Subject: Quadcopter for air quality surveys

Hello,

We rent out measuring equipment to councils, factories and consultants. Many of them now ask for readings above a site, beside stacks and over rooftops. We want a quadcopter that carries an air quality monitor, and we would take 100 a year. A different crew has each unit every week. It travels in vans, lands hard and gets put away wet.

The monitor must read NO2, SO2, O3, H2S and CO, fine dust, temperature and humidity in outside air during flight. We stock plug-in gas cells 20 mm in diameter and 20 mm high, and renew them ourselves. Readings go out by radio. For our calibration bench we also need RS-485 on a three-pole pluggable terminal of 3.5 mm pitch. The pilot needs a forward camera with lights.

It should hover for 30 minutes with monitor and camera aboard. Some jobs add 2 kg of samplers. Even then we want thrust of at least twice the take-off weight, because the air near buildings is gusty. Without samplers it must stay under 14 kg ready to fly, as one person lifts it. Our take-off pads are round, 2.2 m across.

Packed, it has to fit a case measuring 700 x 700 x 700 mm inside. One person must make it ready to fly without tools, and there must be nothing loose to lose. Crews should be able to change the battery by hand, and a broken propeller blade with a hex key. Light rain must not end a job.

We aim at 6,000 euros per aircraft for parts and assembly. Tooling should stay under 20,000 euros in total, since we may change the monitor after two seasons.

Regards,
Fleet purchasing

The designer's answer:

**What the job asks of the airframe**

I reckon with 13.8 kg ready to fly, of which 4.9 kg is battery and about 0.4 kg leads. Each rotor then carries 13.8 × 9.81 / 4 = 34 N in hover, or 39 N with samplers. Twice the take-off weight with samplers is 77 N per rotor. The structure is sized for full throttle, 93 N per rotor, and for a 3 g landing on one skid.

The 2.2 m pad limits the span in flight, and the 700 mm case rules out fixed arms. "No tools, nothing loose" decides how the arms lock.

**Choices that set the layout**

| Question | Chosen | Alternative, and why it loses |
|---|---|---|
| Packing | Arms fold down 90°, hinged 290 mm from the centre | Folded level, about an upright pin, lift would not press the joint shut, so pin and lock would have to carry its moment. Folded up, lift would pull the lock open. Removable arms are loose parts. |
| Propeller | 584 mm | 457 mm needs 28% more hover power, which costs more than 6 minutes. |
| Battery | On a tray under the body | The decks are 42 mm apart and the pack is 100 mm high. |
| Monitor | On the roof | Under the belly it would sit in the dust of every landing. |
| Plates and covers | 7075 sheet, printed nylon | Carbon laminate saves about 0.4 kg on the three plates, but covers laid up by hand work against the price aim. |

The motors stand on a 1,300 mm diagonal, so the discs span 1,884 mm. The blade tips stay more than 200 mm from the monitor in plan, and its vents lie 75 mm above the blades' plane.

**A fold that lift holds shut**

The pin lies 23 mm below the arm's axis. Lift turns the arm upwards about it and presses the two end faces together. At full throttle the moment is 93 N × 0.36 m = 33 N m. Over 41 mm, from the pin to the top of the faces, that makes 0.8 kN.

The lock nut mainly has to resist the arm's weight and landings. It is an M42 x 4 thread, closed by hand in four turns, and it stays captive on the tube. At 5 N m it pulls with roughly 5 / (0.2 × 0.042) = 0.6 kN, which is 14 N m about the pin. A 3 g landing asks for about 10.

With the nut off, two bronze washers hold the arm. The pin's nut at 4.5 N m gives about 4.5 kN, and with a friction coefficient of 0.15 that is 6.4 N m against 3.2 N m of arm weight.

Folded, the pod's nose hangs 423 − 404 = 19 mm above the floor. This limits the length of the folding part.

**Arms**

- The carbon tube is 30 x 27 mm. Where it leaves the hinge it sees 93 N × 297 mm = 27.6 N m, or 30 MPa.
- The root tube is eight-sided, 34 mm across flats with a 2 mm wall, so it cannot turn in its block. At the block's edge it sees 49 N m. Reckoned as a round tube, which is weaker, that is 32 MPa.
- A sunk set screw at each end of the carbon tube keeps the motor upright if the glue or clamp slips.

**Rotors and power**

The ideal hover power of four 584 mm discs is about 970 W. With blade, motor and controller losses I allow 1,980 W, or 45 A at 44.4 V. Half an hour takes 990 Wh of the 25 Ah pack's 1,110 Wh. An 18 Ah pack would save 1.4 kg and bring hover down to about 1,680 W, but its 799 Wh would be gone after 28 minutes.

- **Torque:** hover needs about 0.9 N m. Full thrust needs 0.9 × 93 / 34 = 2.5 N m. The direct-drive motor is rated 1.3 N m, with 3 N m at peak, so full thrust is for gusts only.
- **Shaft:** 8 mm, hardened, in two 698 bearings. A fast roll at full speed bends it with about 9 N m, or 175 MPa.
- **Blades:** each pulls on its pivot with about 2.5 kN at 6,000 rpm. The root eye, 26 mm across and 9 mm thick, carries that with a mean of 18 MPa beside its bore. The bore's edge sees about three times as much at every run-up to full speed, so the blades need an overspeed spin test and a fatigue test.

**Landing gear for careless landings**

Four 20 mm legs splay 22.5° to skids 512 mm apart, with foam at the ends. If one skid takes 3 g with samplers aboard, each of its legs carries 3 × 15.8 × 9.81 / 2 = 232 N. That bends the leg with 87 MPa at the socket, even without help from the tray. The legs are bonded as well as clamped in socket and tee.

**Breathing outside air, not rain**

Six 20 mm vents stand over five gas cells and the climate probe. A water-repellent membrane lies under each vent, and a small fan draws the air through. The dust module has its own inlet and outlet under an eave in the rear wall. The cells plug into sockets on the board.

The shell's opening for each arm stands 2.5 mm clear of the root tube at the sides and 12 mm above it, where the satellite receiver's lead comes in. Rain would blow in there, so a 4 mm rubber collar grips each tube and closes the opening from inside. The left front collar has a slit hole for that lead.

**Materials and processes at 100 a year**

| Pieces | Material | Process and what it asks |
|---|---|---|
| Lower and upper plate, tray | 7075-T6, 2 mm | Laser cut: flat outlines only |
| Shell, sensor box | PA12 | Powder printed, painted: 1.8 mm walls |
| Leg sockets, clamps, tees, mast fittings, holders, hinge caps, camera spacer | PA12 | Powder printed: bosses and slits cost nothing extra |
| Root block, pod housing, controller cover | 6061-T6 | Milled: pockets open to a cutter |
| Hinge socket, bell | 6061-T6 | Turned and milled |
| Motor base, spacers, lock nut | 6061-T6 | Turned; nut fluted on the mill |
| Knuckle, propeller hub and cover | 7075-T6 | Knuckle turned and milled, others milled |
| Root tube | 6063-T6 | Extruded, sawn, drilled; needs a die |
| Legs, skids, mast | 6061-T6 | Sawn from drawn tube; skids also drilled |
| Blades | PA6-GF30 | Injection moulded: root cored, so that it has no thick mass |
| Motor shaft | 420 stainless | Turned, hardened, ground |
| Pin sleeve, pivot bush | 303 stainless | Turned; sleeve's flange milled square |
| Friction washers | Phosphor bronze | Turned |
| Tube plugs; blade washers | PA6; acetal | Turned; laser cut |
| Damper plate | Phenolic laminate | Routed |
| Foam sleeves, duct gasket | Foam | Cut |
| Arm collars, lead collar | EPDM rubber | Cut from 4 mm sheet |
| Power and sensor boards | FR4 | Bought to our layout |

Arm tubes, stators, magnet rings, bearings, controllers, battery, camera, avionics and sensors are bought.

**Leads through a moving joint**

Two power leads and a signal lead run inside each arm, through the hollow hinge. Folding draws up to 23 × π/2 = 36 mm of lead, so they lie in waves inside the tubes. A braided sleeve keeps them out of the fork. The yellow anti-spark battery plug is also the isolator.

**Building and servicing**

Motors, pods and arms are built on the bench. Each root gets its rubber collar before its hinge socket. Roots and legs go on the lower plate, the arms are pinned, then come the electronics, upper plate, shell and monitor. The satellite receiver's lead is plugged in and pressed into its collar's slit before the shell goes on. Propellers go on last, after the motors have run bare.

Two straps and one plug free the battery. Two M4 screws free both blades of a propeller. To renew cells, three screws release the monitor and four more its board, once its leads and the terminal plug are pulled.

**Check against the brief**

- **Camera with lights:** met, it looks forward with an LED lamp on each side of the lens.
- **Gases, dust, climate, radio, RS-485:** missed as yet. Sensors, antenna and terminal are fitted, but the sensor board's circuit, with its radio module and RS-485 driver, is still to be drawn. The cells pull out of their sockets, which take three-pin cells with a built-in transmitter; whether yours are of that kind is still to be asked. Accuracy in the rotors' inflow is to be tested.
- **30 minutes:** to be tested. Half an hour takes about 990 of the pack's 1,110 Wh, which leaves only 11%. If hover takes more than 2,220 W, the time falls short. Hover power must be measured before the packs are ordered.
- **2 kg of samplers:** met for lift, missed for mounting. There is 77 mm of tray on each side of the pack, broken by leg clamps and the main plug, with no fixing holes for samplers. The tray needs fixing points there, set out to the samplers' sizes; whether these fit between pack and legs is still to be checked.
- **Thrust twice the weight:** met in short bursts, 4 × 93 / (15.8 × 9.81) = 2.4 times with samplers. Cut back to 150 A, a rotor gives about 93 × (150/185)^(2/3) = 81 N, which makes that 2.1 and is to be measured. It takes 0.9 × 81 / 34 = 2.1 N m from a motor rated 1.3, so the time until the motor is too hot must be measured as well. If gusts outlast it, a larger motor is needed.
- **Under 14 kg:** to be weighed. The pieces add up to about 13.4 kg and the leads to 0.4, which makes 13.8. The 0.2 kg left must also cover the samplers' fixing points, the sensor box's hood and seal, and the parts still missing from the sensor board. If it comes out too heavy, the three plates change to carbon laminate, which saves about 0.4 kg.
- **2.2 m pad:** met, 1,884 mm.
- **700 mm case:** met, about 575 mm square and 584 mm high to the antenna.
- **No tools, nothing loose:** met, with four captive nuts closed by hand; arms and blades stay on their hinges.
- **Battery by hand, blade with a hex key:** met, though blades are changed in matched pairs and always with new screws. If a screw isn't locked, a blade can fly off, so each spare pair comes with two screws that carry a dry locking patch. They need 2.5 N m, so crews must get a torque-limiting hex key.
- **Hard landings:** to be tested. The leg tubes have ample strength, 87 MPa against a yield of 240, but the printed sockets and tees are not proven, and their stress has yet to be worked out.
- **Light rain:** to be tested, with the collars in the shell's openings. The sensor box is still open at the fan's outlet and 1 mm round the terminal plug; these need a hood and a seal.
- **Vans, put away wet:** not shown. Shaking and wet storage need a test, above all for the steel hinge pins and bearings.
- **6,000 euros and 20,000 of tooling:** not costed. Sheet plates, printed covers and sawn tube serve it. Only the blades and the root tube need tools. Quotes for parts, assembly, both blade moulds and the die must be added up before release.

One more weak spot: full throttle draws 185 A, and the main plug is rated 150 A continuously and 300 A briefly. The flight controller therefore cuts every burst back to 150 A after three seconds. The motor branches have no fuses of their own, since one that opened in flight would bring the aircraft down. The fuse in the pack must open on a short circuit in a branch before its leads burn, which is still to be checked.

The model that follows still lacks the sensor board's circuit, the fixing points for samplers, and the sensor box's hood and seal. All of these hold up its release to your crews, and so do the tests and checks named here. Test flights can start once the pack's fuse is checked, the blades have passed their spin test and the current limit is set.

design.py (build123d, millimetres) builds the pieces and their assembly, and ends with product, the parts list, where each made piece names the folder of its shop programs. Its other words: bodies: what moves as one, the first standing still; joins: how the copies of a body hold; joints: a tree, each at 0 in the pose drawn; stops: copies that meet at the end of a range; cables: drawn only; order: each copy with the way it comes from, and how far; show: about six seconds of the product at work; yearly: how many are made in a year; spec: the ratings, loads, sizes and flows of such a product; drives: what moves each axis; tools: tool points with their payload; balances: it walks, flies, swims or balances. Part 1 of 4:

FILE: design.py
"""Air quality monitoring quadcopter: four folding arms, four rotors with folding blades, and a sensor box on top."""

import math
from functools import cache

from build123d import *


# ---------------------------------------------------------------- layout
MOTOR_R = 650
ARM_Z = 446
HINGE_R = 290
ARM_NAMES = ("left front", "right front", "right rear", "left rear")
ARM_ANGLES = (225, 315, 45, 135)
SPIN = (1, -1, 1, -1)  # 1 turns anticlockwise from above
HUB_ANGLES = (128, 60, 130, 52)
BLADE_SWINGS = ((-10, 14), (8, -14), (14, -12), (-4, 6))
NUT_BACK = (0, 0, 80, 0)  # from the pod's neck to the nose of each lock nut
M3_CLEAR, M3_CORE, M4_CLEAR, M4_CORE = 3.4, 2.5, 4.5, 3.3
LEAD_IN, EDGE_BREAK, PRINT_PLAY = 0.5, 0.3, 0.3
M3_WASHER, M5_WASHER = (7, 3.2, 0.5), (10, 5.3, 1)  # ISO 7089

# ---------------------------------------------------------------- body
PLATE_T = 2
BLOCK_R, BLOCK_L, BLOCK_W, BLOCK_H = 106, 40, 46, 42
BLOCK_SCREW_X, BLOCK_SCREW_Y, BLOCK_WAIST, BLOCK_WINDOW = 15, 18.5, 20, (20, 24, 5.5)
BLOCK_TAP, BLOCK_DRILL = 7, 8.5
DECK_Z = ARM_Z - BLOCK_H / 2
BELLY_Z = DECK_Z - PLATE_T
UPPER_Z = DECK_Z + BLOCK_H
SHELF_Z = UPPER_Z + PLATE_T
SHELL_W, SHELL_CORNER, SHELL_H, SHELL_EDGE = 226, 37, 90, 4
WALL = 1.8
ARCH_W, ARCH_H, ARCH_R, ARCH_LIP = 39, 50, 13, 2
COLLAR_LAP, COLLAR_T, COLLAR_GRIP = 3.5, 4, 0.2  # a rubber collar on each root tube closes the arch from inside
COLLAR_R = (SHELL_W - SHELL_CORNER) / math.sqrt(2) - WALL - COLLAR_T
ROOF_Z = DECK_Z + SHELL_H
LOWER_W, UPPER_W, UPPER_WAIST = 232, 216, 98
SHELL_SCREWS = [(x, y) for x in (-55, 55) for y in (-107, 107)]
SPACER_D, SPACER_TAP, SPACER_DRILL = 8, 8, 10.5
FEED_AT, FEED_SLOT, FEED_D, FEED_PITCH = (92, 0), (12.5, 25), 8.5, 12.5  # way of the battery leads
WINDOW_R, ARM_WINDOW, SIDE_WINDOW_X, SIDE_WINDOW = 62, (34, 15, 4), -74, (34, 30, 6)  # cable windows of the upper plate
SUPPLY_WAYS, SUPPLY_WAY_D = [(-36, 77), (36, -77)], 14  # the regulators' leads come up here
EDGING_T, EDGING_LIP = 1, 1.5  # rubber on every edge that a lead passes
SWITCH_AT, SWITCH_D = (40, 68), 10  # x and height of the arming switch in the rear wall
BLADE_ANTENNA_AT = (-30, 19)  # y and height of its stud in the right wall
STUD_NOTCH = (10, 12)  # the stud and its lead pass the upper plate here as the shell goes on

# ---------------------------------------------------------------- sensor box
BOX_L, BOX_W, BOX_H, BOX_Y, BOX_EDGE = 208, 104, 52, -32, 4
FLANGE_L, FLANGE_OUT, FLANGE_T = 156, 10, 2
BOX_SCREWS = [(0, -BOX_W / 2 - 5.5), (-74, BOX_W / 2 + 5.5), (74, BOX_W / 2 + 5.5)]
VENT_D, VENT_PITCH, VENT_ROWS = 20, 31, 35
VENTS = [(-i * VENT_PITCH, j * VENT_ROWS / 2) for i in range(3) for j in (-1, 1)]
HOLDER_SCREWS = [(-92, -31), (-1.5 * VENT_PITCH, 0)]
MEMBRANE_D, MEMBRANE_T = 26, 0.3  # under each vent: it passes gas and keeps rain out
HOLDER_T, HOLDER_H, HOLDER_RAMP, HOLDER_FLARE, HOLDER_BOSS = 1.6, 13, 8, 2, 10
SENSOR_BOARD, BOARD_PLAY = (192, 94), 0.4
SENSOR_BOARD_X, SENSOR_BOARD_H, BOARD_T = BOX_L / 2 - WALL - BOARD_PLAY - SENSOR_BOARD[0] / 2, 26, 1.6
SENSOR_SCREWS = [(x, y) for x in (-80, 93) for y in (-41, 41)]
GUIDE_X, GUIDE_Y, GUIDE_W = (-60, 78), 41, 2  # ribs that centre the board before its cells reach the holder
CELL_D, CELL_H, CELL_PIN_D, CELL_PIN_L, CELL_PIN_R = 20, 20, 1.5, 4.3, 6.75  # 4-series can with its transmitter inside
CELL_PINS, PROBE_PINS = (0, 135, 225), (0, 60, 135, 225)  # uneven, so that a can goes in one way only
PIN_SOCKET_D, PIN_SOCKET_L, PIN_SOCKET_HOLE, PIN_SOCKET_RIM = 2.3, 5, 2.4, (3, 0.6)  # sunk in the board: the cans stand on the rims
DUST_AT, DUST, DUST_PLUG_AT = (47, 27), (50, 38, 21), (47, -2)
DUST_INLET, DUST_OUTLET = (-14, 14, 6), (12, 16)  # place along the rear face, and size
GASKET, GASKET_FITTED, EAVE, BAFFLE = (48, 20, 2), 1.4, (44, 8, 4), (10, 18)
FAN_W, FAN_T, FAN_H, FAN_HOLES = 25, 7, 24, 20
TERMINAL_Y, TERMINAL, TERMINAL_PLUG, TERMINAL_NOSE = -20, (9.2, 11.9, 7.25), (16.1, 10.5, 11.1), (6.5, 5.25)  # MC 1,5/3-G-3.5 and -ST-3.5
WHIP_Y, WHIP_H, WHIP_STUD, BLADE_STUD = 4, 41, 8, 6
SMA_D, SMA_PITCH, SMA_NUT = 6.35, 0.706, (8, 1.8)  # SMA bulkhead, 1/4-36
RADIO_MODULE_AT, FAN_PLUG_AT, SUPPLY_PLUG_AT, DATA_PLUG_AT = (52, -24), (-83, -20), (17, 1), (17, -10)  # all under the board
COAX_NOTCH_Y, COAX_NOTCH = 20, (5, 4)  # the antenna's lead passes the board's edge here
RISER_AT, RISER_D, RISER_H, RISER_LEADS = (40, -4), 16, 5, ((3, 3), (-3, 2.5))  # the monitor's leads come up through a collar on the roof

# ---------------------------------------------------------------- root tube and hinge
ROOT_AF, ROOT_CORNER, ROOT_ROUND, ROOT_WALL, ROOT_PLAY = 34, 8, 7, 2, 0.3
ROOT_RIB, ROOT_RIB_W = 3.5, 8  # the wall is thicker where it is tapped
SOCKET_AF, SOCKET_CORNER, SOCKET_ROUND = 39, 9.5, 3
SOCKET_MOUTH, SOCKET_FLOOR = -62, -15
ROOT_FROM, ROOT_TO = BLOCK_R - BLOCK_L / 2, HINGE_R + SOCKET_FLOOR
SOCKET_SCREWS, SIGHT_D = (-49, -21), 10
YOKE_FROM, YOKE_TO, YOKE_W, YOKE_TOP = -5, 6, 41, 16.5
CAP_T, CAP_SCREW_Y, CAP_SINK, CAP_WINDOW = 4, 15.5, 1, (6, 16, 9)
CAP_TAP, CAP_DRILL = 7, 9
PIN_Z, PIN_D, PIN_BORE, PIN_SHOULDER, PIN_THREAD = -23, 6, 6.03, 40, (5, 9.5)  # ISO 7379 shoulder screw
LUG = [(YOKE_FROM, -3, 0), (-14, -9, 2), (-14, -30, 5), (YOKE_TO, -30, 5), (YOKE_TO, -3, 0)]
LUG_POCKETS = [[(-12.5, -13), (-12.5, -24), (-6, -20.5)], [(-11.5, -10), (-4.5, -18), (-4.5, -5.5)], [(-2.8, -16.6), (4.5, -16.6), (-2.8, -5)]]
LUG_POCKET_DEPTH, LUG_POCKET_R = 2, 1.3
FACE_X, WAY_D = 29, 24
THREAD_D, THREAD_PITCH, THREAD_CREST_D, THREAD_DEPTH, THREAD_TIP = 42, 4, 41.8, 2.3, 1  # M42 x 4, 6g
THREAD_RELIEF_D, THREAD_FROM = 37, 10
THREAD_RUN_OUT = (THREAD_CREST_D - THREAD_RELIEF_D) / 2  # the last turn dies away on a 45 degree flank of the relief, with no feather edge
TONGUE_W, TONGUE_TOP, EYE_R, HEEL, HEEL_X = 14, -11.5, 6.5, 7, 7.5
FRICTION_D, FRICTION_T, FORK_PLAY = 13, 1, 0.2
FRICTION_SEAT, FRICTION_SPIGOT = 8, (8.03, 6.5)  # each washer has a spigot that is pressed into the tongue
FORK_HALF = TONGUE_W / 2 + FRICTION_T
PIN_SLEEVE_D, PIN_SLEEVE_SEAT, PIN_SLEEVE_TOP = 9, 9.03, YOKE_W / 2 + 0.5  # the pin squeezes washers and tongue through this sleeve in the left lug
PIN_FLANGE_D, PIN_FLANGE_T, PIN_FLANGE_AF = 18, 1.5, 2 * HEEL - 0.3  # the sleeve's square flange covers the washer, and the fork's floor keeps it from turning
FORK_LEFT = FORK_HALF + PIN_FLANGE_T + FORK_PLAY
KNUCKLE_D, KNUCKLE_STEP, KNUCKLE_NOSE_D, KNUCKLE_END, KNUCKLE_WAY = 37, 51, 33, 63, 22
TUBE_D, TUBE_BORE, TUBE_SEAT, GLUE = 30, 27, 32, 0.2
PLUG_L, PLUG_BORE = 48, 21
KEY_X, KEY_D, KEY_L, KEY_PLAY = 42, 4, 5, 0.1  # a sunk set screw under the knuckle enters the tube: it sets the motor upright and backs the glue
NUT_D, NUT_L, NUT_FLUTED, NUT_TAPER, NUT_NOSE_D = 48, 55, 34, 48, 40
NUT_THREAD, NUT_RELIEF, NUT_SHOULDER, NUT_LIP, NUT_PLAY = 20, 28, 38, 50.5, 0.3
RING_AT, RING_CORD, RING_GROOVE_D, RING_GROOVE_W = 52.8, 1.5, 32.6, 2
FLUTES, FLUTE_DEPTH = 26, 0.7
FLUTE_R = 5  # flutes are round-bottomed
FOLD, WAVE_STEP, LOOM_D = 90, 32, 10

# ---------------------------------------------------------------- pod, about the motor's axis at the height of the tube
NECK_X, NECK_W, NECK_TOP, NECK_CHAMFER, NECK_GAP_R = -88, 36, 18, 7, 36.5
POD_R, POD_NOSE, POD_FLARE, POD_CHEEK = 35, 44, 108, 65
POD_TOP, POD_CREASE, POD_BOTTOM, POD_FINS, POD_TAPER, BROW_R = 8, -8, -18, -22, 30, 36
POD_SEAT, POD_BORE, POD_WAY, POD_WAY_Z = -40, 30.05, 18, -3  # the cable way lies low, and leaves the deck closed
EAR_X, EAR_Y, EAR_W, EAR_RIM, EAR_LOW, EAR_TOP, EAR_SPOT = (-79, -71), 20, 49, 4.5, -6.5, 4, 6.2
SLIT_W, SLIT_TO = 1.3, -64
RIB_FROM, RIB_PITCH, RIB_COUNT, RIB_GAP, RIB_Y, RIB_Z = -84, 4.5, 11, 2.5, 11.5, 12
FIN_FROM, FIN_PITCH, FIN_GAP, NECK_FINS, HEAD_FINS = -82, 6, 3.6, 6, 13
TWIST_X, TWIST_D = -54, 3  # a sunk set screw enters a hole in the tube, and keeps the motor upright
BAY_FROM, BAY_TO, BAY_W, BAY_R, BAY_TOP = -38, 28, 36, 6, 1
LEDGE_Z, LEDGE_W, POD_WAY_TO = -4, 2, BAY_FROM + 1  # the controller lies on two ledges in the bay
COVER_FROM, COVER_T, COVER_FINS, COVER_PILOT, COVER_INSET = -46, 2, 3.5, 1, 6.2
COVER_SCREWS = [(x, y) for x in (-10, 8) for y in (-23, 23)]
COVER_TAP, COVER_DRILL = 7.5, 9.5
LAMP_W, LAMP_H, LAMP_Z, LAMP_BACK, LAMP_WAY, LAMP_WAY_Y = 26, 6, -7, 34, 5.5, 9
ESC, ESC_FRONT, ESC_TAB, ESC_EYELET = (39, 35.5, 12), 12, (24, 1.6), 2.4  # its board stands out in front as a tab, with an eyelet for each phase
LAMP_SOCKET, LAMP_SOCKET_Z = (4, 4, 3), -9
HEAT_PAD = (36, 32, 1.2)  # squeezed to 1 between controller and cover

# ---------------------------------------------------------------- motor
BASE_D, BASE_Z, BASE_RECESS_D, BASE_SCREW_R = 50, 4, 62, 18
POST_D, POST_SEAT, POST_TOP, POST_COLLAR_D, POST_WAY = 24, 24.05, 28, 28, 16
BEARING_D, BEARING_OD, BEARING_W, BEARING_RING = 8, 19, 6, 11.5  # 698
LOWER_SEAT, UPPER_SEAT = 18.99, 19.01  # N7 and H7: the lower bearing locates the rotor, the upper floats on a wave washer
STATOR_D, STATOR_Z, STATOR_H, SLOTS, POLES = 62, 12.5, 14, 24, 28
PHASES, PHASE_R, PHASE_HOLE, PHASE_D = (-18, 0, 18), 18, 4.5, 3.5
ROTOR_D, ROTOR_BORE, ROTOR_Z, AIR_GAP = 69, 66.4, 9, 0.3
BELL_D, BELL_Z, BELL_TOP, BELL_SPIGOT, BELL_GROOVE = 70, 29.5, 35, 2, (30.7, 32.7, 67)
BELL_HOLLOW, BELL_HUB_D, BELL_WEB, BELL_NOSE_D = 62, 27, 2, 11
BELL_VENTS, BELL_VENT_D = 12, 1.5
PILOT_D, PILOT_H = 10, 2
CLIP_D, CLIP_OD, CLIP_T, CLIP_GROOVE, SHAFT_END = 6, 12, 0.7, 0.8, -2
SHAFT_SHIM = (11, 8.1, 0.5)  # bears on the inner ring alone
WAVE_D, WAVE_BORE, WAVE_T, WAVES = 18.7, 14, 0.25, 3  # bearing wave washer, 1.5 high when free
WAVE_GAP, WAVE_PRESS = 0.8, 0.2  # it gives 35 N in this gap

# ---------------------------------------------------------------- propeller
PROP_D, PIVOT_X, PROP_SCREW_R = 584, 18, 10  # four M3 on a 20 circle
PROP_SCREWS = [(PROP_SCREW_R * math.cos(math.radians(a)), PROP_SCREW_R * math.sin(math.radians(a))) for a in (60, 120, 240, 300)]
HUB_W, HUB_T, PAD_D, PAD_H, BRIDGE_W, PILLAR = 26, 2.5, 24, 5, 11, (9.2, 8, 1)
ROOT_D, ROOT_T, ROOT_NECK, ROOT_FLARE = 26, 9, 12, 14  # the eye bears the blade's pull of 2.5 kN with 18 MPa beside its bore
CORE_W, CORE_TOP, CORE_DRAFT, CORE_R = 1.8, 0.5, 1, 8.5  # the root is cored from below, along the pull, so that it moulds without voids
CORE_SLOTS, CORE_END = [(12, 3.3), (7, 9.9)], 26
BUSH_D, BLADE_BORE, SHIM_D, SHIM_T = 7.97, 8.2, 24, 1
BUSH_SEAT_D, BUSH_PRESS_D, BUSH_HEAD, BUSH_HEAD_SEAT = 8, 8.04, (11, 1.4), (11.5, 1.5)  # the bush is pressed into the hub from below, up to its head
BUSH_IN_COVER, BUSH_TAP = 2, 11  # the pivot screw clamps the cover hard on the bush's end
SPRING_SEAT_D, BLADE_FLOAT = 19, 0.2  # a wave washer in the hub lifts the blade against the cover and gives its friction, 0.15 N m
TOP_DISC_T, TOP_BAR_T, TOP_BAR_W = 2, 3.5, 11
SPRING_FLOOR = PAD_H + BLADE_FLOAT - WAVE_GAP
BLADE_Z = BELL_TOP + PAD_H + BLADE_FLOAT + SHIM_T + ROOT_T / 2
TOP_Z = BLADE_Z + ROOT_T / 2 + SHIM_T
BLADE_L, BLADE_LAND, BLADE_FOLD = PROP_D / 2 - PIVOT_X, 0.9, 90
BLADE_ROWS = [  # from the pivot, leading edge, trailing edge, pitch angle, thickness, edge thickness
    (ROOT_NECK, ROOT_FLARE, -ROOT_FLARE, 0, ROOT_T, ROOT_T),
    (24, 15, -20, 7, 6.6, 3.4),
    (37, 17, -30, 13, 5.4, 1.9),
    (52, 20, -40, 18, 5, 1.1),
    (72, 21, -43, 19, 4.5, BLADE_LAND),
    (96, 21, -41, 17, 4.3, BLADE_LAND),
    (126, 20, -37, 14, 3.9, BLADE_LAND),
    (160, 18, -32, 11, 3.4, BLADE_LAND),
    (194, 15, -27, 10, 2.9, BLADE_LAND),
    (224, 12, -23, 8, 2.4, BLADE_LAND),
    (248, 8, -20, 8, 2.0, BLADE_LAND),
    (264, 3, -18, 7, 1.6, BLADE_LAND),
    (BLADE_L, -4, -16, 7, 1.3, BLADE_LAND),
]

# ---------------------------------------------------------------- landing gear
SKID_X, SKID_Z, SKID_D, SKID_L, GEAR_WALL = 256, 18, 18, 432, 1.5
FOAM_D, FOAM_BORE, FOAM_L = 36, 17.2, 142
SKID_HOLE_Y, SKID_HOLE_D = 66, 4
LEG_D, LEG_Y, SPLAY, LEG_FOOT, LEG_HEAD = 20, 35, 22.5, 11, 14
SLEEVE_D, PINCH_X, PINCH_R, PINCH_W, PINCH_SLIT = 25, 15.5, 4.5, 12, 2
LEG_SOCKET_L, LEG_SOCKET_PINCH, LEG_FLANGE = 69, (-61, -44), (36, 42, 8)
LEG_GUSSET_W, LEG_GUSSET_TOE = 22, (4, -38)
CLAMP_SPAN, CLAMP_PINCH, CLAMP_FOOT_X, CLAMP_W = (9, 39), (16, 32), -30, 14
CLAMP_BRACKET = [(-40, 0), (-20, 0), (-11, 12), (-20, 33), (-33, 33), (-36, 29)]
TEE_D, TEE_L, TEE_H, TEE_PINCH = 23, 46, 40, 33
TRAY_W, TRAY_L, TRAY_Z = 284, 224, 248
SLOPE = math.tan(math.radians(SPLAY))
LEG_TOP_X = SKID_X - (BELLY_Z - SKID_Z) * SLOPE
LEG_TRAY_X = SKID_X - (TRAY_Z - SKID_Z) * SLOPE
LEG_L = (BELLY_Z - SKID_Z) / math.cos(math.radians(SPLAY)) - LEG_FOOT - LEG_HEAD
SHARED_X = (BLOCK_R - BLOCK_SCREW_X + BLOCK_SCREW_Y) / math.sqrt(2)  # one screw of each leg socket goes on into a root block
SHARED_Y = (BLOCK_R - BLOCK_SCREW_X - BLOCK_SCREW_Y) / math.sqrt(2)
SPACER_X, SPACER_Y = 100, 2 * LEG_Y - SHARED_Y

# ---------------------------------------------------------------- battery, camera, mast, avionics
BATTERY_W, BATTERY_L, BATTERY_H, BATTERY_R, END_PAD = 130, 170, 100, 4, (104, 54, 1)
STRAP_Y, STRAP_W, STRAP_T = (-58, 58), 20, 1.5
BATTERY_MAT = (128, 170, 1)  # under the whole of the pack
BATTERY_Z = TRAY_Z + BATTERY_MAT[2]
BATTERY_RIM = (2, 5, 1)  # from, to and height, round the front face
MAIN_PLUG_X, MAIN_PLUG_Z, QS8, QS8_L, XT_NOSE, PLUG_GRIP = 150, 277, (27, 13), (20, 14), 8, 0.04
HOLDER_FOOT_SCREWS = [(132, -8), (132, 8)]
CAMERA_W, CAMERA_H, CAMERA_FRONT, CAMERA_BACK, CAMERA_Z, CAMERA_LAMP_X = 96, 28, -142, -96, 400, 32
CAMERA_TROUGH, LENS_WELL, LAMP_BEZEL = (54, 42, 29, 2.5), (19, 17, 2), (18, 0.8)
CAMERA_SCREWS, CAMERA_WAY, CAMERA_PAD = [(-20, -103), (20, -103)], (0, -103), (50, 14, 2)
CAMERA_WAY_D, CAMERA_SPIGOT_D = 8, 11  # the spacer's spigot lines the plate's hole
MAST_R, MAST_D, MAST_L, MAST_BAND, MAST_WALL, MAST_SCREW_Y, MAST_BOSS = 178, 12, 58, 16, 2.5, 24, 33
MAST_Z = ROOT_AF / 2 + MAST_WALL
PUCK_D, PUCK_H, PUCK_SEAM, SEAT_D, SEAT_T, SEAT_SOCKET = 62, 16, (42, 0.8), 54, 5, 10
PUCK_LEAD_D, TIE_Z, TIE = 3, 38, (2.5, 1)
POWER_AF, POWER_TIP, POWER_HOLE_R, POWER_LIFT = 80, 50, 45 / math.sqrt(2), 6  # 45 square hole pattern
POWER_HOLES = [(POWER_HOLE_R, 0), (0, POWER_HOLE_R), (-POWER_HOLE_R, 0), (0, -POWER_HOLE_R)]
POWER_T = 2.4
POWER_TOP = DECK_Z + POWER_LIFT + POWER_T
XT60, XT60_MOUTH, FEED_PAD, OUTLET_R, MONITOR_OUTLET, XH_H = (16, 8), 44, (18, FEED_PITCH / 2), 43, (-22, 0), 9
XT60_PIN_R, XT60_PITCH, XT60_HOLE, FEED_HOLE = XT60_MOUTH - 15.4, 7.2, 2.7, 5.2  # XT60PW socket and 6 AWG lead
REGULATOR, REGULATOR_Y = (46, 22, 12), 84
DAMPERS, DAMPER_H, DAMPER_NECK = [(x, y) for x in (-22, 22) for y in (-46, 46)], 10, 6
MOUNT, MOUNT_T = (60, 108), 2
PILOT_UNIT, PORT_Y, PORT = (44, 72, 16), (-26, -13, 0, 13, 26), (4, 9, 4)
PILOT_Z = SHELF_Z + DAMPER_H + MOUNT_T
RADIO, RADIO_X = (38, 40, 13), 76

ABOVE = (Align.CENTER, Align.CENTER, Align.MIN)
BELOW = (Align.CENTER, Align.CENTER, Align.MAX)
CUT = Mode.SUBTRACT


# ================================================================ sketches that many pieces use
def outline(corners):
    """A closed outline through corners (x, y) or (x, y, radius)."""
    points = [Vector(c[0], c[1]) for c in corners]
    bends = []
    for k, corner in enumerate(corners):
        here, radius = points[k], corner[2] if len(corner) > 2 else 0
        back, on = (points[k - 1] - here).normalized(), (points[(k + 1) % len(points)] - here).normalized()
        half = math.acos(max(-1, min(1, back.dot(on)))) / 2
        run = radius / math.tan(half)
        crown = here + (back + on).normalized() * (radius / math.sin(half) - radius) if radius else None
        bends.append((here + back * run, crown, here + on * run))
    with BuildSketch() as sketch:
        with BuildLine():
            for k, (start, crown, end) in enumerate(bends):
                if (bends[k - 1][2] - start).length > 1e-6:
                    Line(bends[k - 1][2], start)
                if crown is not None:
                    ThreePointArc(start, crown, end)
        make_face()
    face = sketch.sketch.face()
    return face if face.normal_at().Z > 0 else -face


def octagon(across, corner, radius, grow=0):
    """A square with its corners cut, grown all round."""
    far = across / 2 + grow
    near = across / 2 - corner + grow * math.tan(math.pi / 8)
    points = [(far, -near), (far, near), (near, far), (-near, far), (-far, near), (-far, -near), (-near, -far), (near, -far)]
    return outline([(x, y, max(radius + grow, 0.5)) for x, y in points])


def root_section(grow=0):
    return octagon(ROOT_AF, ROOT_CORNER, ROOT_ROUND, grow)


def turned(profile, axis=Axis.Z):
    """The solid of a profile of (radius, station) about the Z or the X axis."""
    with BuildPart() as part:
        revolve(Plane.XZ * outline(profile if axis == Axis.Z else [(p[1], p[0], *p[2:]) for p in profile]), axis)
    return part.part


def tapped(d, core, depth, drilled):
    """A blind tapped hole, down from z = 0."""
    return turned([(0, 0), (d / 2, 0), (d / 2, -depth), (core / 2, -depth), (core / 2, -drilled), (0, -drilled)])


def seat(d, depth, lead_in=LEAD_IN):
    """A bore with its lead-in, down from z = 0."""
    return turned([(0, 0), (d / 2 + lead_in, 0), (d / 2, -lead_in), (d / 2, -depth), (0, -depth)])


def polar(radius, angle):
    return radius * math.cos(math.radians(angle)), radius * math.sin(math.radians(angle))


def quarters(x, y):
    return [(x, y), (-x, y), (-x, -y), (x, -y)]


def facing(point, way):
    """The place of a screw or hole whose head looks along way."""
    return Plane(point, z_dir=way).location


BLOCK_HOLES = [(Rot(0, 0, a) * Pos(BLOCK_R + x, y)).position for a in ARM_ANGLES for x, y in quarters(BLOCK_SCREW_X, BLOCK_SCREW_Y)]
BLOCK_HOLES = [(p.X, p.Y) for p in BLOCK_HOLES]
SHARED_HOLES = [p for p in BLOCK_HOLES if abs(abs(p[1]) - SHARED_Y) < 0.01]
SPACER_HOLES = quarters(SPACER_X, SPACER_Y)
LEG_BOLT_HOLES = quarters(SPACER_X, SHARED_Y) + quarters(SHARED_X, SPACER_Y)
TRAY_HOLES = quarters(LEG_TRAY_X + CLAMP_FOOT_X, LEG_Y)


# ================================================================ body
def make_lower_plate():
    with BuildPart() as plate:
        extrude(octagon(SHELL_W, SHELL_CORNER, SHELL_EDGE, (LOWER_W - SHELL_W) / 2), PLATE_T)
        with BuildSketch():
            with Locations(*BLOCK_HOLES, *SPACER_HOLES, *LEG_BOLT_HOLES, *SHELL_SCREWS, *POWER_HOLES, *CAMERA_SCREWS):
                Circle(M3_CLEAR / 2)
            with Locations(FEED_AT):
                SlotOverall(FEED_SLOT[1], FEED_SLOT[0], rotation=90)
            with Locations(CAMERA_WAY):
                Circle((CAMERA_SPIGOT_D + 2 * PRINT_PLAY) / 2)
        extrude(amount=PLATE_T, mode=CUT)
    return plate.part


def make_upper_plate():
    far, near = UPPER_W / 2, SHELL_W - SHELL_CORNER - 9 - UPPER_W / 2
    half = [(far, -near, 3), (far, near, 3), (near, far, 3), (65, far, 2), (61, UPPER_WAIST, 4), (-61, UPPER_WAIST, 4), (-65, far, 2), (-near, far, 3)]
    with BuildPart() as plate:
        extrude(outline(half + [(-x, -y, r) for x, y, r in half]), PLATE_T)
        with BuildSketch():
            with Locations(*BLOCK_HOLES, *SPACER_HOLES):
                Circle(M3_CLEAR / 2)
            with Locations(*DAMPERS):
                Circle(DAMPER_NECK / 2)
            with PolarLocations(WINDOW_R, 4, 45):
                RectangleRounded(*ARM_WINDOW)
            with Locations(*SUPPLY_WAYS):
                Circle(SUPPLY_WAY_D / 2)
            with Locations((SIDE_WINDOW_X, 0)):
                RectangleRounded(*SIDE_WINDOW)
            with Locations((far, BLADE_ANTENNA_AT[0])):
                RectangleRounded(2 * STUD_NOTCH[0], STUD_NOTCH[1], 3)
        extrude(amount=PLATE_T, mode=CUT)
    return plate.part


def make_damper_plate():
    with BuildPart() as plate:
        with BuildSketch():
            RectangleRounded(*MOUNT, 8)
            RectangleRounded(20, 44, 6, mode=CUT)
            with Locations(*DAMPERS):
                Circle(DAMPER_NECK / 2, mode=CUT)
        extrude(amount=MOUNT_T)
    return plate.part


def make_tray():
    with BuildPart() as tray:
        with BuildSketch():
            RectangleRounded(TRAY_W, TRAY_L, 2)
            with Locations(*TRAY_HOLES):
                Circle(M4_CLEAR / 2, mode=CUT)
            with Locations(*HOLDER_FOOT_SCREWS):
                Circle(M3_CLEAR / 2, mode=CUT)
            with Locations(*quarters(BATTERY_W / 2 + 1, STRAP_Y[1])):
                SlotOverall(STRAP_W + 6, 4, rotation=90, mode=CUT)
        extrude(amount=-PLATE_T)
    return tray.part


def make_root_block():
    with BuildPart() as block:
        with BuildSketch():
            Rectangle(BLOCK_L, BLOCK_W)
            with Locations((0, BLOCK_WAIST + 10), (0, -BLOCK_WAIST - 10)):
                RectangleRounded(22, 20, BLOCK_WINDOW[2], mode=CUT)
        extrude(amount=BLOCK_H / 2, both=True)
        extrude(Plane.YZ * root_section(ROOT_PLAY / 2), BLOCK_L / 2, both=True, mode=CUT)
        chamfer(block.faces().sort_by(Axis.X)[-1].inner_wires()[0].edges(), LEAD_IN)
        with BuildSketch():
            RectangleRounded(*BLOCK_WINDOW)
        extrude(amount=BLOCK_H / 2, both=True, mode=CUT)
        with Locations(*[facing((x, y, z * BLOCK_H / 2), (0, 0, z)) for x, y in quarters(BLOCK_SCREW_X, BLOCK_SCREW_Y) for z in (-1, 1)]):
            add(tapped(3, M3_CORE, BLOCK_TAP, BLOCK_DRILL), mode=CUT)
        Cylinder(M3_CLEAR / 2, BLOCK_W, rotation=(90, 0, 0), mode=CUT)
    return block.part


def make_plate_spacer():
    with BuildPart() as spacer:
        Cylinder(SPACER_D / 2, BLOCK_H, align=ABOVE)
        chamfer(spacer.edges().filter_by(GeomType.CIRCLE), 0.3)
        with Locations(facing((0, 0, BLOCK_H), (0, 0, 1)), facing((0, 0, 0), (0, 0, -1))):
            add(tapped(3, M3_CORE, SPACER_TAP, SPACER_DRILL), mode=CUT)
    return spacer.part


def shell_body(inset):
    with BuildPart() as body:
        extrude(octagon(SHELL_W, SHELL_CORNER, SHELL_EDGE + 1, -inset), SHELL_H - inset)
        fillet(body.faces().sort_by(Axis.Z)[-1].edges(), SHELL_EDGE - inset)
    return body.part


def arch(grow):
    half, top = ARCH_W / 2 + grow, ARCH_H + grow
    return outline([(-half, 0), (half, 0), (half, top, ARCH_R + grow), (-half, top, ARCH_R + grow)])


def make_arm_collar():
    """Cut from sheet; it lies about the root tube's axis and stands on the lower plate."""
    with BuildPart() as collar:
        extrude(Pos(0, 0, -BLOCK_H / 2) * (Plane.YZ * arch(COLLAR_LAP)), COLLAR_T)
        extrude(Plane.YZ * root_section(-COLLAR_GRIP), COLLAR_T, both=True, mode=CUT)
    return collar.part


def make_lead_collar():  # slit above its hole, so that it closes round a lead that has its plug on
    with BuildPart() as collar:
        add(make_arm_collar())
        with Locations((0, 0, SHELF_Z + 2 - ARM_Z)):
            Cylinder(PUCK_LEAD_D / 2, 3 * COLLAR_T, rotation=(0, 90, 0), mode=CUT)
            Box(3 * COLLAR_T, 0.2, 20, align=ABOVE, mode=CUT)
    return collar.part


def make_shell():
    facet = (SHELL_W - SHELL_CORNER) / math.sqrt(2)
    on_roof = [(x, BOX_Y + y, SHELL_H) for x, y in BOX_SCREWS]
    with BuildPart() as shell:
        add(shell_body(0))
        add(shell_body(WALL), mode=CUT)
        for angle in ARM_ANGLES:
            wall = Rot(0, 0, angle) * Plane.YZ.offset(facet - WALL).location
            extrude(wall * arch(ARCH_LIP), WALL + 1)
            extrude(wall * arch(0), 5, both=True, mode=CUT)
        with Locations(*SHELL_SCREWS):
            Box(9, 10, 10, align=ABOVE)
        with Locations(*[facing((x, y, 0), (0, 0, -1)) for x, y in SHELL_SCREWS]):
            Cylinder(2, 7, align=BELOW, mode=CUT)
        with Locations(*on_roof):
            Cylinder(4.5, 8, align=BELOW)
            Cylinder(2, 7, align=BELOW, mode=CUT)
        with Locations((RISER_AT[0], BOX_Y + RISER_AT[1], SHELL_H + RISER_H)):  # the collar keeps water on the roof out of the body
            Cylinder(RISER_D / 2 + 2, RISER_H, align=BELOW)
            add(seat(RISER_D, RISER_H + WALL), mode=CUT)
        with Locations(facing((SWITCH_AT[0], SHELL_W / 2, SWITCH_AT[1]), (0, 1, 0))):
            Cylinder((SWITCH_D + PRINT_PLAY) / 2, WALL, align=BELOW, mode=CUT)
        with Locations(facing((SHELL_W / 2, *BLADE_ANTENNA_AT), (1, 0, 0))):
            Cylinder((SMA_D + PRINT_PLAY) / 2, WALL, align=BELOW, mode=CUT)
    return shell.part


# ================================================================ sensor box
def box_body(inset):
    with BuildPart() as body:
        with BuildSketch():
            RectangleRounded(BOX_L - 2 * inset, BOX_W - 2 * inset, BOX_EDGE + 2 - inset)
        extrude(amount=BOX_H - inset)
        fillet(body.faces().sort_by(Axis.Z)[-1].edges(), BOX_EDGE - inset)
    return body.part


def dust_ports():
    """Inlet and outlet of the particle module, about the middle of its rear face."""
    with BuildSketch() as ports:
        with Locations((DUST_INLET[0], 0)):
            RectangleRounded(*DUST_INLET[1:], 1)
        with Locations((DUST_OUTLET[0], 0)):
            Circle(DUST_OUTLET[1] / 2)
    return ports.sketch


def ramp(wall, face, top):
    """The section of a rib that rises from a wall to its face, which it reaches before the cells enter the holder."""
    return outline([(wall, 1), (face, SENSOR_BOARD_H - HOLDER_H), (face, top), (wall, top)])


def make_sensor_box():
    board_top, side_wall = SENSOR_BOARD_H + BOARD_T, BOX_W / 2 - WALL / 2
    port_z, port_y = board_top + DUST[2] / 2, DUST_AT[1] + DUST[1] / 2 + GASKET_FITTED
    with BuildPart() as box:
        add(box_body(0))
        half, out = FLANGE_L / 2, BOX_W / 2 + FLANGE_OUT
        side = [(half + FLANGE_OUT, BOX_W / 2), (half, out, 4), (-half, out, 4), (-half - FLANGE_OUT, BOX_W / 2)]
        extrude(outline(side + [(-c[0], -c[1], *c[2:]) for c in side]), FLANGE_T)
        add(box_body(WALL), mode=CUT)
        with Locations(*BOX_SCREWS):
            Cylinder(M3_CLEAR / 2, FLANGE_T, align=ABOVE, mode=CUT)
        with Locations(*[(x, y, BOX_H) for x, y in VENTS]):
            Cylinder(VENT_D / 2, WALL, align=BELOW, mode=CUT)
        with Locations(*[(x, y, BOX_H) for x, y in HOLDER_SCREWS]):
            Cylinder(M3_CLEAR / 2, WALL, align=BELOW, mode=CUT)
        with Locations(*[(x, y, board_top) for x, y in SENSOR_SCREWS]):
            Cone(3.5, 4.5, BOX_H - board_top - 1, align=ABOVE)
            Cylinder(1.15, 11, align=ABOVE, mode=CUT)
        for way in (-1, 1):
            for x in GUIDE_X:
                extrude(Plane.YZ.offset(x) * ramp(way * side_wall, way * (SENSOR_BOARD[1] / 2 + BOARD_PLAY), board_top), GUIDE_W / 2, both=True)
            extrude(Plane.XZ.offset(way * GUIDE_Y) * ramp((WALL - BOX_L) / 2, SENSOR_BOARD_X - SENSOR_BOARD[0] / 2 - BOARD_PLAY, board_top), GUIDE_W / 2, both=True)
        with Locations((BOX_L / 2, TERMINAL_Y, board_top + TERMINAL_PLUG[2] / 2)):  # the whole plug passes the wall
            Box(3 * WALL, TERMINAL_PLUG[1] + 2, TERMINAL_PLUG[2] + 2, mode=CUT)
        with Locations(facing((BOX_L / 2, WHIP_Y, WHIP_H), (1, 0, 0))):  # SMA bulkhead
            Cylinder((SMA_D + PRINT_PLAY) / 2, WALL, align=BELOW, mode=CUT)
        with BuildSketch(Plane.YZ.offset(-BOX_L / 2)):  # fan outlet
            with Locations((0, FAN_H)):
                with PolarLocations(8, 8):
                    Circle(2.4)
                with Locations((-FAN_HOLES / 2, -FAN_HOLES / 2), (FAN_HOLES / 2, FAN_HOLES / 2)):
                    Circle(M3_CLEAR / 2)
        extrude(amount=WALL, mode=CUT)
        # the particle module seals on this boss, and breathes through two ducts under an eave, with a baffle between them
        across, eave = Plane.YZ.offset(DUST_AT[0]), BOX_H - BOX_EDGE
        extrude(across * outline([(side_wall, board_top - 12), (port_y, board_top), (port_y, BOX_H - WALL / 2), (side_wall - 1, BOX_H - WALL / 2), (side_wall, eave)]), DUST[0] / 2, both=True)
        extrude(Pos(DUST_AT[0], port_y, port_z) * (Plane.XZ * dust_ports()), BOX_W / 2 - port_y, dir=(0, 1, 0), mode=CUT)
        lip = BOX_W / 2 + EAVE[1]
        extrude(across * outline([(side_wall, eave), (lip, eave - EAVE[2]), (lip, eave - EAVE[2] - 1.4), (side_wall, eave - 1.4)]), EAVE[0] / 2, both=True)
        with Locations((DUST_AT[0] - 1.5, side_wall, eave - 1)):
            Box(WALL, BAFFLE[0], BAFFLE[1], align=(Align.CENTER, Align.MIN, Align.MAX))
    return box.part


def make_duct_gasket():
    with BuildPart() as gasket:
        with BuildSketch():
            RectangleRounded(*GASKET[:2], 2)
            add(dust_ports(), mode=CUT)
        extrude(amount=GASKET[2])
    return gasket.part


def make_cell_holder():
    bore, wall, grip, knee = CELL_D / 2 + 1.5, 1.5, CELL_D / 2 + 0.2, HOLDER_RAMP - HOLDER_H
    mouth = bore + HOLDER_FLARE
    rib = outline([(grip, 0), (bore + wall / 2, 0), (bore + wall / 2, knee), (mouth + wall / 2, -HOLDER_H), (mouth + 0.1, -HOLDER_H), (grip, knee)])
    with BuildPart() as sleeve:  # three ramped ribs lead each cell in and steady it, and the air passes between them
        add(turned([(bore, 0), (bore + wall, 0), (bore + wall, knee), (mouth + wall, -HOLDER_H), (mouth, -HOLDER_H), (bore, knee)]))
        extrude([Rot(0, 0, a) * (Plane.XZ * rib) for a in (90, 210, 330)], 1, both=True)
    with BuildPart() as holder:
        with BuildSketch():
            with Locations((-41, 0)):
                RectangleRounded(112, 72, 5)
            with Locations(*VENTS):
                Circle(bore + wall / 2, mode=CUT)
        extrude(amount=-HOLDER_T)
        with Locations(*VENTS):
            add(sleeve.part)
            Cylinder(MEMBRANE_D / 2 + PRINT_PLAY, MEMBRANE_T, align=BELOW, mode=CUT)
        with Locations(*HOLDER_SCREWS):
            Cylinder(3.5, HOLDER_BOSS, align=BELOW)
            Cylinder(1.15, HOLDER_BOSS, align=BELOW, mode=CUT)
    return holder.part


def can_pins(angles, at=(0, 0)):
    return [(at[0] + x, at[1] + y) for x, y in (polar(CELL_PIN_R, a) for a in angles)]


CAN_PINS = [can_pins(CELL_PINS if k else PROBE_PINS, vent) for k, vent in enumerate(VENTS)]
PIN_SOCKETS = [pin for pins in CAN_PINS for pin in pins]


def make_sensor_board():
    with BuildPart() as board:
        with BuildSketch():
            with Locations((SENSOR_BOARD_X, 0)):
                RectangleRounded(*SENSOR_BOARD, 4)
            with Locations(*SENSOR_SCREWS):
                Circle(1.6, mode=CUT)
            with Locations(*PIN_SOCKETS):
                Circle(PIN_SOCKET_HOLE / 2, mode=CUT)
            with Locations((SENSOR_BOARD_X + SENSOR_BOARD[0] / 2, COAX_NOTCH_Y)):
                SlotOverall(2 * COAX_NOTCH[0], COAX_NOTCH[1], mode=CUT)
        extrude(amount=BOARD_T)
    return board.part


def power_board_corners():
    side = POWER_AF / math.sqrt(2) - POWER_TIP
    tip = [(POWER_TIP, -side), (POWER_TIP, side), (side, POWER_TIP), (-side, POWER_TIP)]
    return tip + [(-x, -y) for x, y in tip]


def make_power_board():
    with BuildPart() as board:
        extrude(outline(power_board_corners()), POWER_T)
        with Locations(*POWER_HOLES):
            Cylinder(1.6, POWER_T, align=ABOVE, mode=CUT)
        with Locations(FEED_PAD, (FEED_PAD[0], -FEED_PAD[1])):
            Cylinder(FEED_HOLE / 2, POWER_T, align=ABOVE, mode=CUT)
        with PolarLocations(XT60_PIN_R, 4, ARM_ANGLES[0]):
            with GridLocations(1, XT60_PITCH, 1, 2):
                Cylinder(XT60_HOLE / 2, POWER_T, align=ABOVE, mode=CUT)
    return board.part


# ================================================================ arm: pieces of the hinge lie about the pin's station on the tube's axis
ROOT_TAPS = [((HINGE_R + x, y * ROOT_AF / 2, z * ROOT_AF / 2), (0, y, z)) for x in SOCKET_SCREWS for y, z in ((0, 1), (1, 0), (-1, 0))]
ROOT_TAPS += [((BLOCK_R, y * ROOT_AF / 2, 0), (0, y, 0)) for y in (-1, 1)]


def root_hollow():
    with BuildSketch() as hollow:
        add(root_section(-ROOT_WALL))
        with PolarLocations(ROOT_AF / 2, 4):
            RectangleRounded(2 * ROOT_RIB, ROOT_RIB_W, 1, mode=CUT)
    return hollow.sketch.face()


def make_root_tube():
    with BuildPart() as tube:
        end = Plane.YZ.offset(ROOT_FROM)
        extrude(end * root_section(), ROOT_TO - ROOT_FROM)
        extrude(end * root_hollow(), ROOT_TO - ROOT_FROM, dir=(1, 0, 0), mode=CUT)
        with Locations(*[facing(*tap) for tap in ROOT_TAPS]):
            Cylinder(1.5, ROOT_RIB + 1, align=BELOW, mode=CUT)
    return tube.part


BARREL = [(THREAD_RELIEF_D / 2, YOKE_TO), (THREAD_RELIEF_D / 2, THREAD_FROM), (THREAD_CREST_D / 2, THREAD_FROM + THREAD_RUN_OUT),
          (THREAD_CREST_D / 2, FACE_X - 2), (THREAD_CREST_D / 2 - 2, FACE_X)]
THREAD_START = THREAD_FROM - THREAD_PITCH / 2  # where the groove crosses the top of the barrel


def threaded_barrel():
    root, flank = THREAD_D / 2 - THREAD_DEPTH, THREAD_DEPTH * math.tan(math.pi / 6)
    groove = [(root, -THREAD_TIP / 2), (THREAD_D / 2, -THREAD_TIP / 2 - flank), (THREAD_D / 2, THREAD_TIP / 2 + flank), (root, THREAD_TIP / 2)]
    turn = sweep(Plane.XZ * outline(groove), Edge.make_helix(THREAD_PITCH, THREAD_PITCH, root), is_frenet=True, mode=Mode.PRIVATE)
    with BuildPart() as barrel:
        add(turned([(0, YOKE_TO), *BARREL, (0, FACE_X)]), rotation=(0, 0, 90))
        for k in range(6):
            add(Pos(0, 0, THREAD_START + k * THREAD_PITCH) * turn, mode=CUT)
    return Plane((0, 0, 0), x_dir=(0, 0, 1), z_dir=(1, 0, 0)) * barrel.part


@cache
def socket_body():
    """The fixed half of the hinge, behind its barrel."""
    with BuildPart() as socket:
        mouth = Plane.YZ.offset(SOCKET_MOUTH)
        extrude(mouth * octagon(SOCKET_AF, SOCKET_CORNER, SOCKET_ROUND), YOKE_FROM - SOCKET_MOUTH)
        extrude(Plane.XZ * outline([(YOKE_FROM, YOKE_TOP), *LUG[:-1], (YOKE_TO, YOKE_TOP)]), YOKE_W / 2, both=True)
        extrude(mouth * root_section(ROOT_PLAY / 2), SOCKET_FLOOR - SOCKET_MOUTH, mode=CUT)
        chamfer(socket.faces().sort_by(Axis.X)[0].inner_wires()[0].edges(), LEAD_IN)
        for side in (-1, 1):
            for corners in LUG_POCKETS:
                cheek = Plane.XZ.offset(side * YOKE_W / 2)
                extrude(cheek * outline([(x, z, LUG_POCKET_R) for x, z in corners]), LUG_POCKET_DEPTH, both=True, mode=CUT)
        with Locations(*[facing((x, y * SOCKET_AF / 2, z * SOCKET_AF / 2), (0, y, z)) for x in SOCKET_SCREWS for y, z in ((0, 1), (1, 0), (-1, 0))]):
            Cylinder(M3_CLEAR / 2, 4, align=BELOW, mode=CUT)
        with Locations((sum(SOCKET_SCREWS) / 2, 0, 0)):
            Cylinder(SIGHT_D / 2, SOCKET_AF, rotation=(90, 0, 0), mode=CUT)
        for side, d in ((-1, PIN_BORE), (1, PIN_SLEEVE_SEAT)):
            with Locations(facing((0, side * YOKE_W / 2, PIN_Z), (0, side, 0))):
                add(seat(d, YOKE_W / 2, EDGE_BREAK), mode=CUT)
        with Locations(((YOKE_FROM + YOKE_TO) / 2, 0, YOKE_TOP)):
            with Locations((0, CAP_SCREW_Y), (0, -CAP_SCREW_Y)):
                add(tapped(3, M3_CORE, CAP_TAP, CAP_DRILL), mode=CUT)
        with BuildSketch(Plane.XY.offset(YOKE_TOP)):  # a hook guides the leads through this window
            with Locations(((YOKE_FROM + YOKE_TO) / 2, 0)):
                SlotOverall(CAP_WINDOW[1], CAP_WINDOW[0], rotation=90)
        extrude(amount=-CAP_WINDOW[2], mode=CUT)
    return socket.part


def make_hinge_socket():
    way, right, left = WAY_D / 2, -FORK_HALF, FORK_LEFT
    with BuildPart() as socket:
        add(socket_body())
        add(threaded_barrel())
        add(turned([(0, SOCKET_FLOOR), (way + LEAD_IN, SOCKET_FLOOR), (way, SOCKET_FLOOR + LEAD_IN), (way, FACE_X - LEAD_IN), (way + LEAD_IN, FACE_X), (0, FACE_X)], Axis.X), mode=CUT)
        fork = [(-HEEL, right), (FACE_X - LEAD_IN, right), (FACE_X, right - LEAD_IN), (FACE_X, left + LEAD_IN), (FACE_X - LEAD_IN, left), (-HEEL, left)]
        extrude(outline(fork), -40, mode=CUT)  # the fork's floor stops the tongue's heel
    return socket.part


PIN_SLEEVE_L = PIN_SLEEVE_TOP - FORK_HALF
PIN_SLEEVE_OUTSIDE = [(PIN_SLEEVE_D / 2 - EDGE_BREAK, PIN_SLEEVE_L), (PIN_SLEEVE_D / 2, PIN_SLEEVE_L - EDGE_BREAK), (PIN_SLEEVE_D / 2, PIN_FLANGE_T), (PIN_FLANGE_D / 2, PIN_FLANGE_T)]


def make_pin_sleeve():
    bore = PIN_BORE / 2
    with BuildPart() as sleeve:
        add(turned([(bore, PIN_SLEEVE_L), *PIN_SLEEVE_OUTSIDE, (PIN_FLANGE_D / 2, 0), (bore, 0)]))
        Box(PIN_FLANGE_AF, PIN_FLANGE_AF, PIN_SLEEVE_L, align=ABOVE, mode=Mode.INTERSECT)
        chamfer(sleeve.faces().sort_by(Axis.Z)[0].edges(), EDGE_BREAK)
    return sleeve.part


FRICTION_SHANK = [(FRICTION_SPIGOT[0] / 2 - EDGE_BREAK, -FRICTION_SPIGOT[1]), (FRICTION_SPIGOT[0] / 2, EDGE_BREAK - FRICTION_SPIGOT[1]), (FRICTION_SPIGOT[0] / 2, 0), (FRICTION_D / 2, 0)]

def make_friction_washer():
    r, bore = FRICTION_D / 2, PIN_BORE / 2
    face = [(r, FRICTION_T - EDGE_BREAK), (r - EDGE_BREAK, FRICTION_T), (bore + EDGE_BREAK, FRICTION_T), (bore, FRICTION_T - EDGE_BREAK)]
    return turned([*FRICTION_SHANK, *face, (bore, -FRICTION_SPIGOT[1])])


def make_hinge_cap():
    with BuildPart() as cap:
        Box(YOKE_TO - YOKE_FROM, YOKE_W, CAP_T, align=ABOVE)
        chamfer(cap.faces().sort_by(Axis.Z)[-1].edges(), 0.4)
        with BuildSketch():
            SlotOverall(CAP_WINDOW[1] - 0.5, CAP_WINDOW[0] - 0.5, rotation=90)
        extrude(amount=-2)
        with Locations((0, CAP_SCREW_Y, CAP_T), (0, -CAP_SCREW_Y, CAP_T)):
            CounterBoreHole(M3_CLEAR / 2, 3.2, CAP_SINK)
        with Locations((0, 0, CAP_T)):
            with GridLocations(1, 7.5, 1, 3):
                Box(6, 5.5, 2, align=BELOW, mode=CUT)
    return cap.part


KNUCKLE_OUTSIDE = [(KNUCKLE_D / 2, KNUCKLE_STEP - LEAD_IN), (KNUCKLE_D / 2 - LEAD_IN, KNUCKLE_STEP), (KNUCKLE_NOSE_D / 2, KNUCKLE_STEP),
                   (KNUCKLE_NOSE_D / 2, KNUCKLE_END - 0.4), (KNUCKLE_NOSE_D / 2 - 0.4, KNUCKLE_END)]
KNUCKLE_INSIDE = [((TUBE_D + GLUE) / 2 + 0.4, KNUCKLE_END), ((TUBE_D + GLUE) / 2, KNUCKLE_END - 0.4), ((TUBE_D + GLUE) / 2, TUBE_SEAT), (KNUCKLE_WAY / 2, TUBE_SEAT)]
EYE = [(HEEL_X, TONGUE_TOP), (0, TONGUE_TOP), (-EYE_R, PIN_Z + EYE_R, 3), (-EYE_R, PIN_Z - HEEL, HEEL), (HEEL_X, PIN_Z - HEEL, 1.5)]


def make_knuckle():
    with BuildPart() as knuckle:
        add(turned([(KNUCKLE_D / 2, HEEL_X), *KNUCKLE_OUTSIDE, *KNUCKLE_INSIDE, (KNUCKLE_WAY / 2, HEEL_X)], Axis.X))
        beside = outline([(-25, 25), (-25, -25), (-TONGUE_W / 2, -25), (-TONGUE_W / 2, TONGUE_TOP), (TONGUE_W / 2, TONGUE_TOP), (TONGUE_W / 2, -25), (25, -25), (25, 25)])
        extrude(Plane.YZ * beside, FACE_X, mode=CUT)
        extrude(Plane.XZ * outline(EYE), TONGUE_W / 2, both=True)
        with Locations((0, 0, PIN_Z)):
            Cylinder(FRICTION_SEAT / 2, TONGUE_W, rotation=(90, 0, 0), mode=CUT)
        with Locations((KEY_X, 0, 0)):
            Cylinder(KEY_D / 2, KNUCKLE_D, align=BELOW, mode=CUT)
    return knuckle.part


NUT_OUTSIDE = [(NUT_D / 2 - 1, 0), (NUT_D / 2, 1), (NUT_D / 2, NUT_FLUTED), (NUT_NOSE_D / 2, NUT_TAPER), (NUT_NOSE_D / 2, NUT_L - 0.8), (NUT_NOSE_D / 2 - 0.8, NUT_L)]
NUT_LIP_R, NUT_STEP_R, NUT_GUIDE_R = (TUBE_D + NUT_PLAY) / 2, (KNUCKLE_NOSE_D + NUT_PLAY) / 2, (KNUCKLE_D + NUT_PLAY) / 2


def make_lock_nut():
    inside = [(NUT_LIP_R + 0.3, NUT_L), (NUT_LIP_R, NUT_L - 0.3), (NUT_LIP_R, NUT_LIP), (NUT_STEP_R, NUT_LIP), (NUT_STEP_R, NUT_SHOULDER), (NUT_GUIDE_R, NUT_SHOULDER),
              (NUT_GUIDE_R, NUT_RELIEF), (THREAD_D / 2 + 0.3, NUT_RELIEF), (THREAD_D / 2 + 0.3, NUT_THREAD), (THREAD_D / 2, NUT_THREAD), (THREAD_D / 2, 0)]
    with BuildPart() as nut:
        add(turned(NUT_OUTSIDE + inside))
        with Locations((0, 0, RING_AT)):
            Cylinder(RING_GROOVE_D / 2, RING_GROOVE_W, mode=CUT)
        with PolarLocations(NUT_D / 2 - FLUTE_DEPTH + FLUTE_R, FLUTES):
            Cylinder(FLUTE_R, NUT_TAPER, align=ABOVE, mode=CUT)
    return nut.part


TUBE_L = MOTOR_R + POD_SEAT - HINGE_R - TUBE_SEAT


def make_arm_tube():
    with BuildPart() as tube:
        with BuildSketch(Plane.YZ):
            Circle(TUBE_D / 2)
            Circle(TUBE_BORE / 2, mode=CUT)
        extrude(amount=TUBE_L)
        with Locations((TUBE_L + TWIST_X - POD_SEAT, 0, 0)):  # both holes are drilled in one jig, in one plane
            Cylinder((TWIST_D + KEY_PLAY) / 2, TUBE_D, align=ABOVE, mode=CUT)
        with Locations((KEY_X - TUBE_SEAT, 0, 0)):
            Cylinder((KEY_D + KEY_PLAY) / 2, TUBE_D, align=BELOW, mode=CUT)
    return tube.part


def make_tube_plug():
    r, bore = (TUBE_BORE - GLUE) / 2, PLUG_BORE / 2
    return turned([(bore, 0), (r, 0), (r, PLUG_L - LEAD_IN), (r - LEAD_IN, PLUG_L), (bore + LEAD_IN, PLUG_L), (bore, PLUG_L - LEAD_IN)])


# ================================================================ pod
def pod_plan(inset=0):
    """The pod from above: neck, flare, the round under the motor, and the nose."""
    neck, radius, nose = NECK_W / 2 - inset, POD_R - inset, POD_NOSE - inset
    flare, cheek = math.radians(POD_FLARE), math.radians(POD_CHEEK)
    widest = polar(radius / math.cos((flare - cheek) / 2), (POD_FLARE + POD_CHEEK) / 2)
    half = [(nose, (radius - nose * math.cos(cheek)) / math.sin(cheek), 14 - inset), (*widest, radius),
            ((radius - neck * math.sin(flare)) / math.cos(flare), neck, 30 + inset), (NECK_X, neck, 0)]
    return outline(half + [(x, -y, r) for x, y, r in reversed(half)])


def bay(inset=0, ledge=0):
    x0, x1, y = BAY_FROM + inset, BAY_TO - inset, BAY_W / 2 - inset - ledge
    return outline([(x, side * y, BAY_R - inset) for x, side in ((x0, -1), (x1, -1), (x1, 1), (x0, 1))])


EAR_SCREWS = [(x, side * EAR_Y) for x in EAR_X for side in (-1, 1)]
BASE_SCREWS = [polar(BASE_SCREW_R, a) for a in (45, 135, 225, 315)]
PHASE_HOLES = [polar(PHASE_R, a) for a in PHASES]
NECK_RIBS = [RIB_FROM + k * RIB_PITCH for k in range(RIB_COUNT)]
NECK_GROOVES = [FIN_FROM + k * FIN_PITCH for k in range(NECK_FINS)]
POD_UNDERCUT = (POD_CREASE - POD_FINS) * math.tan(math.radians(POD_TAPER))
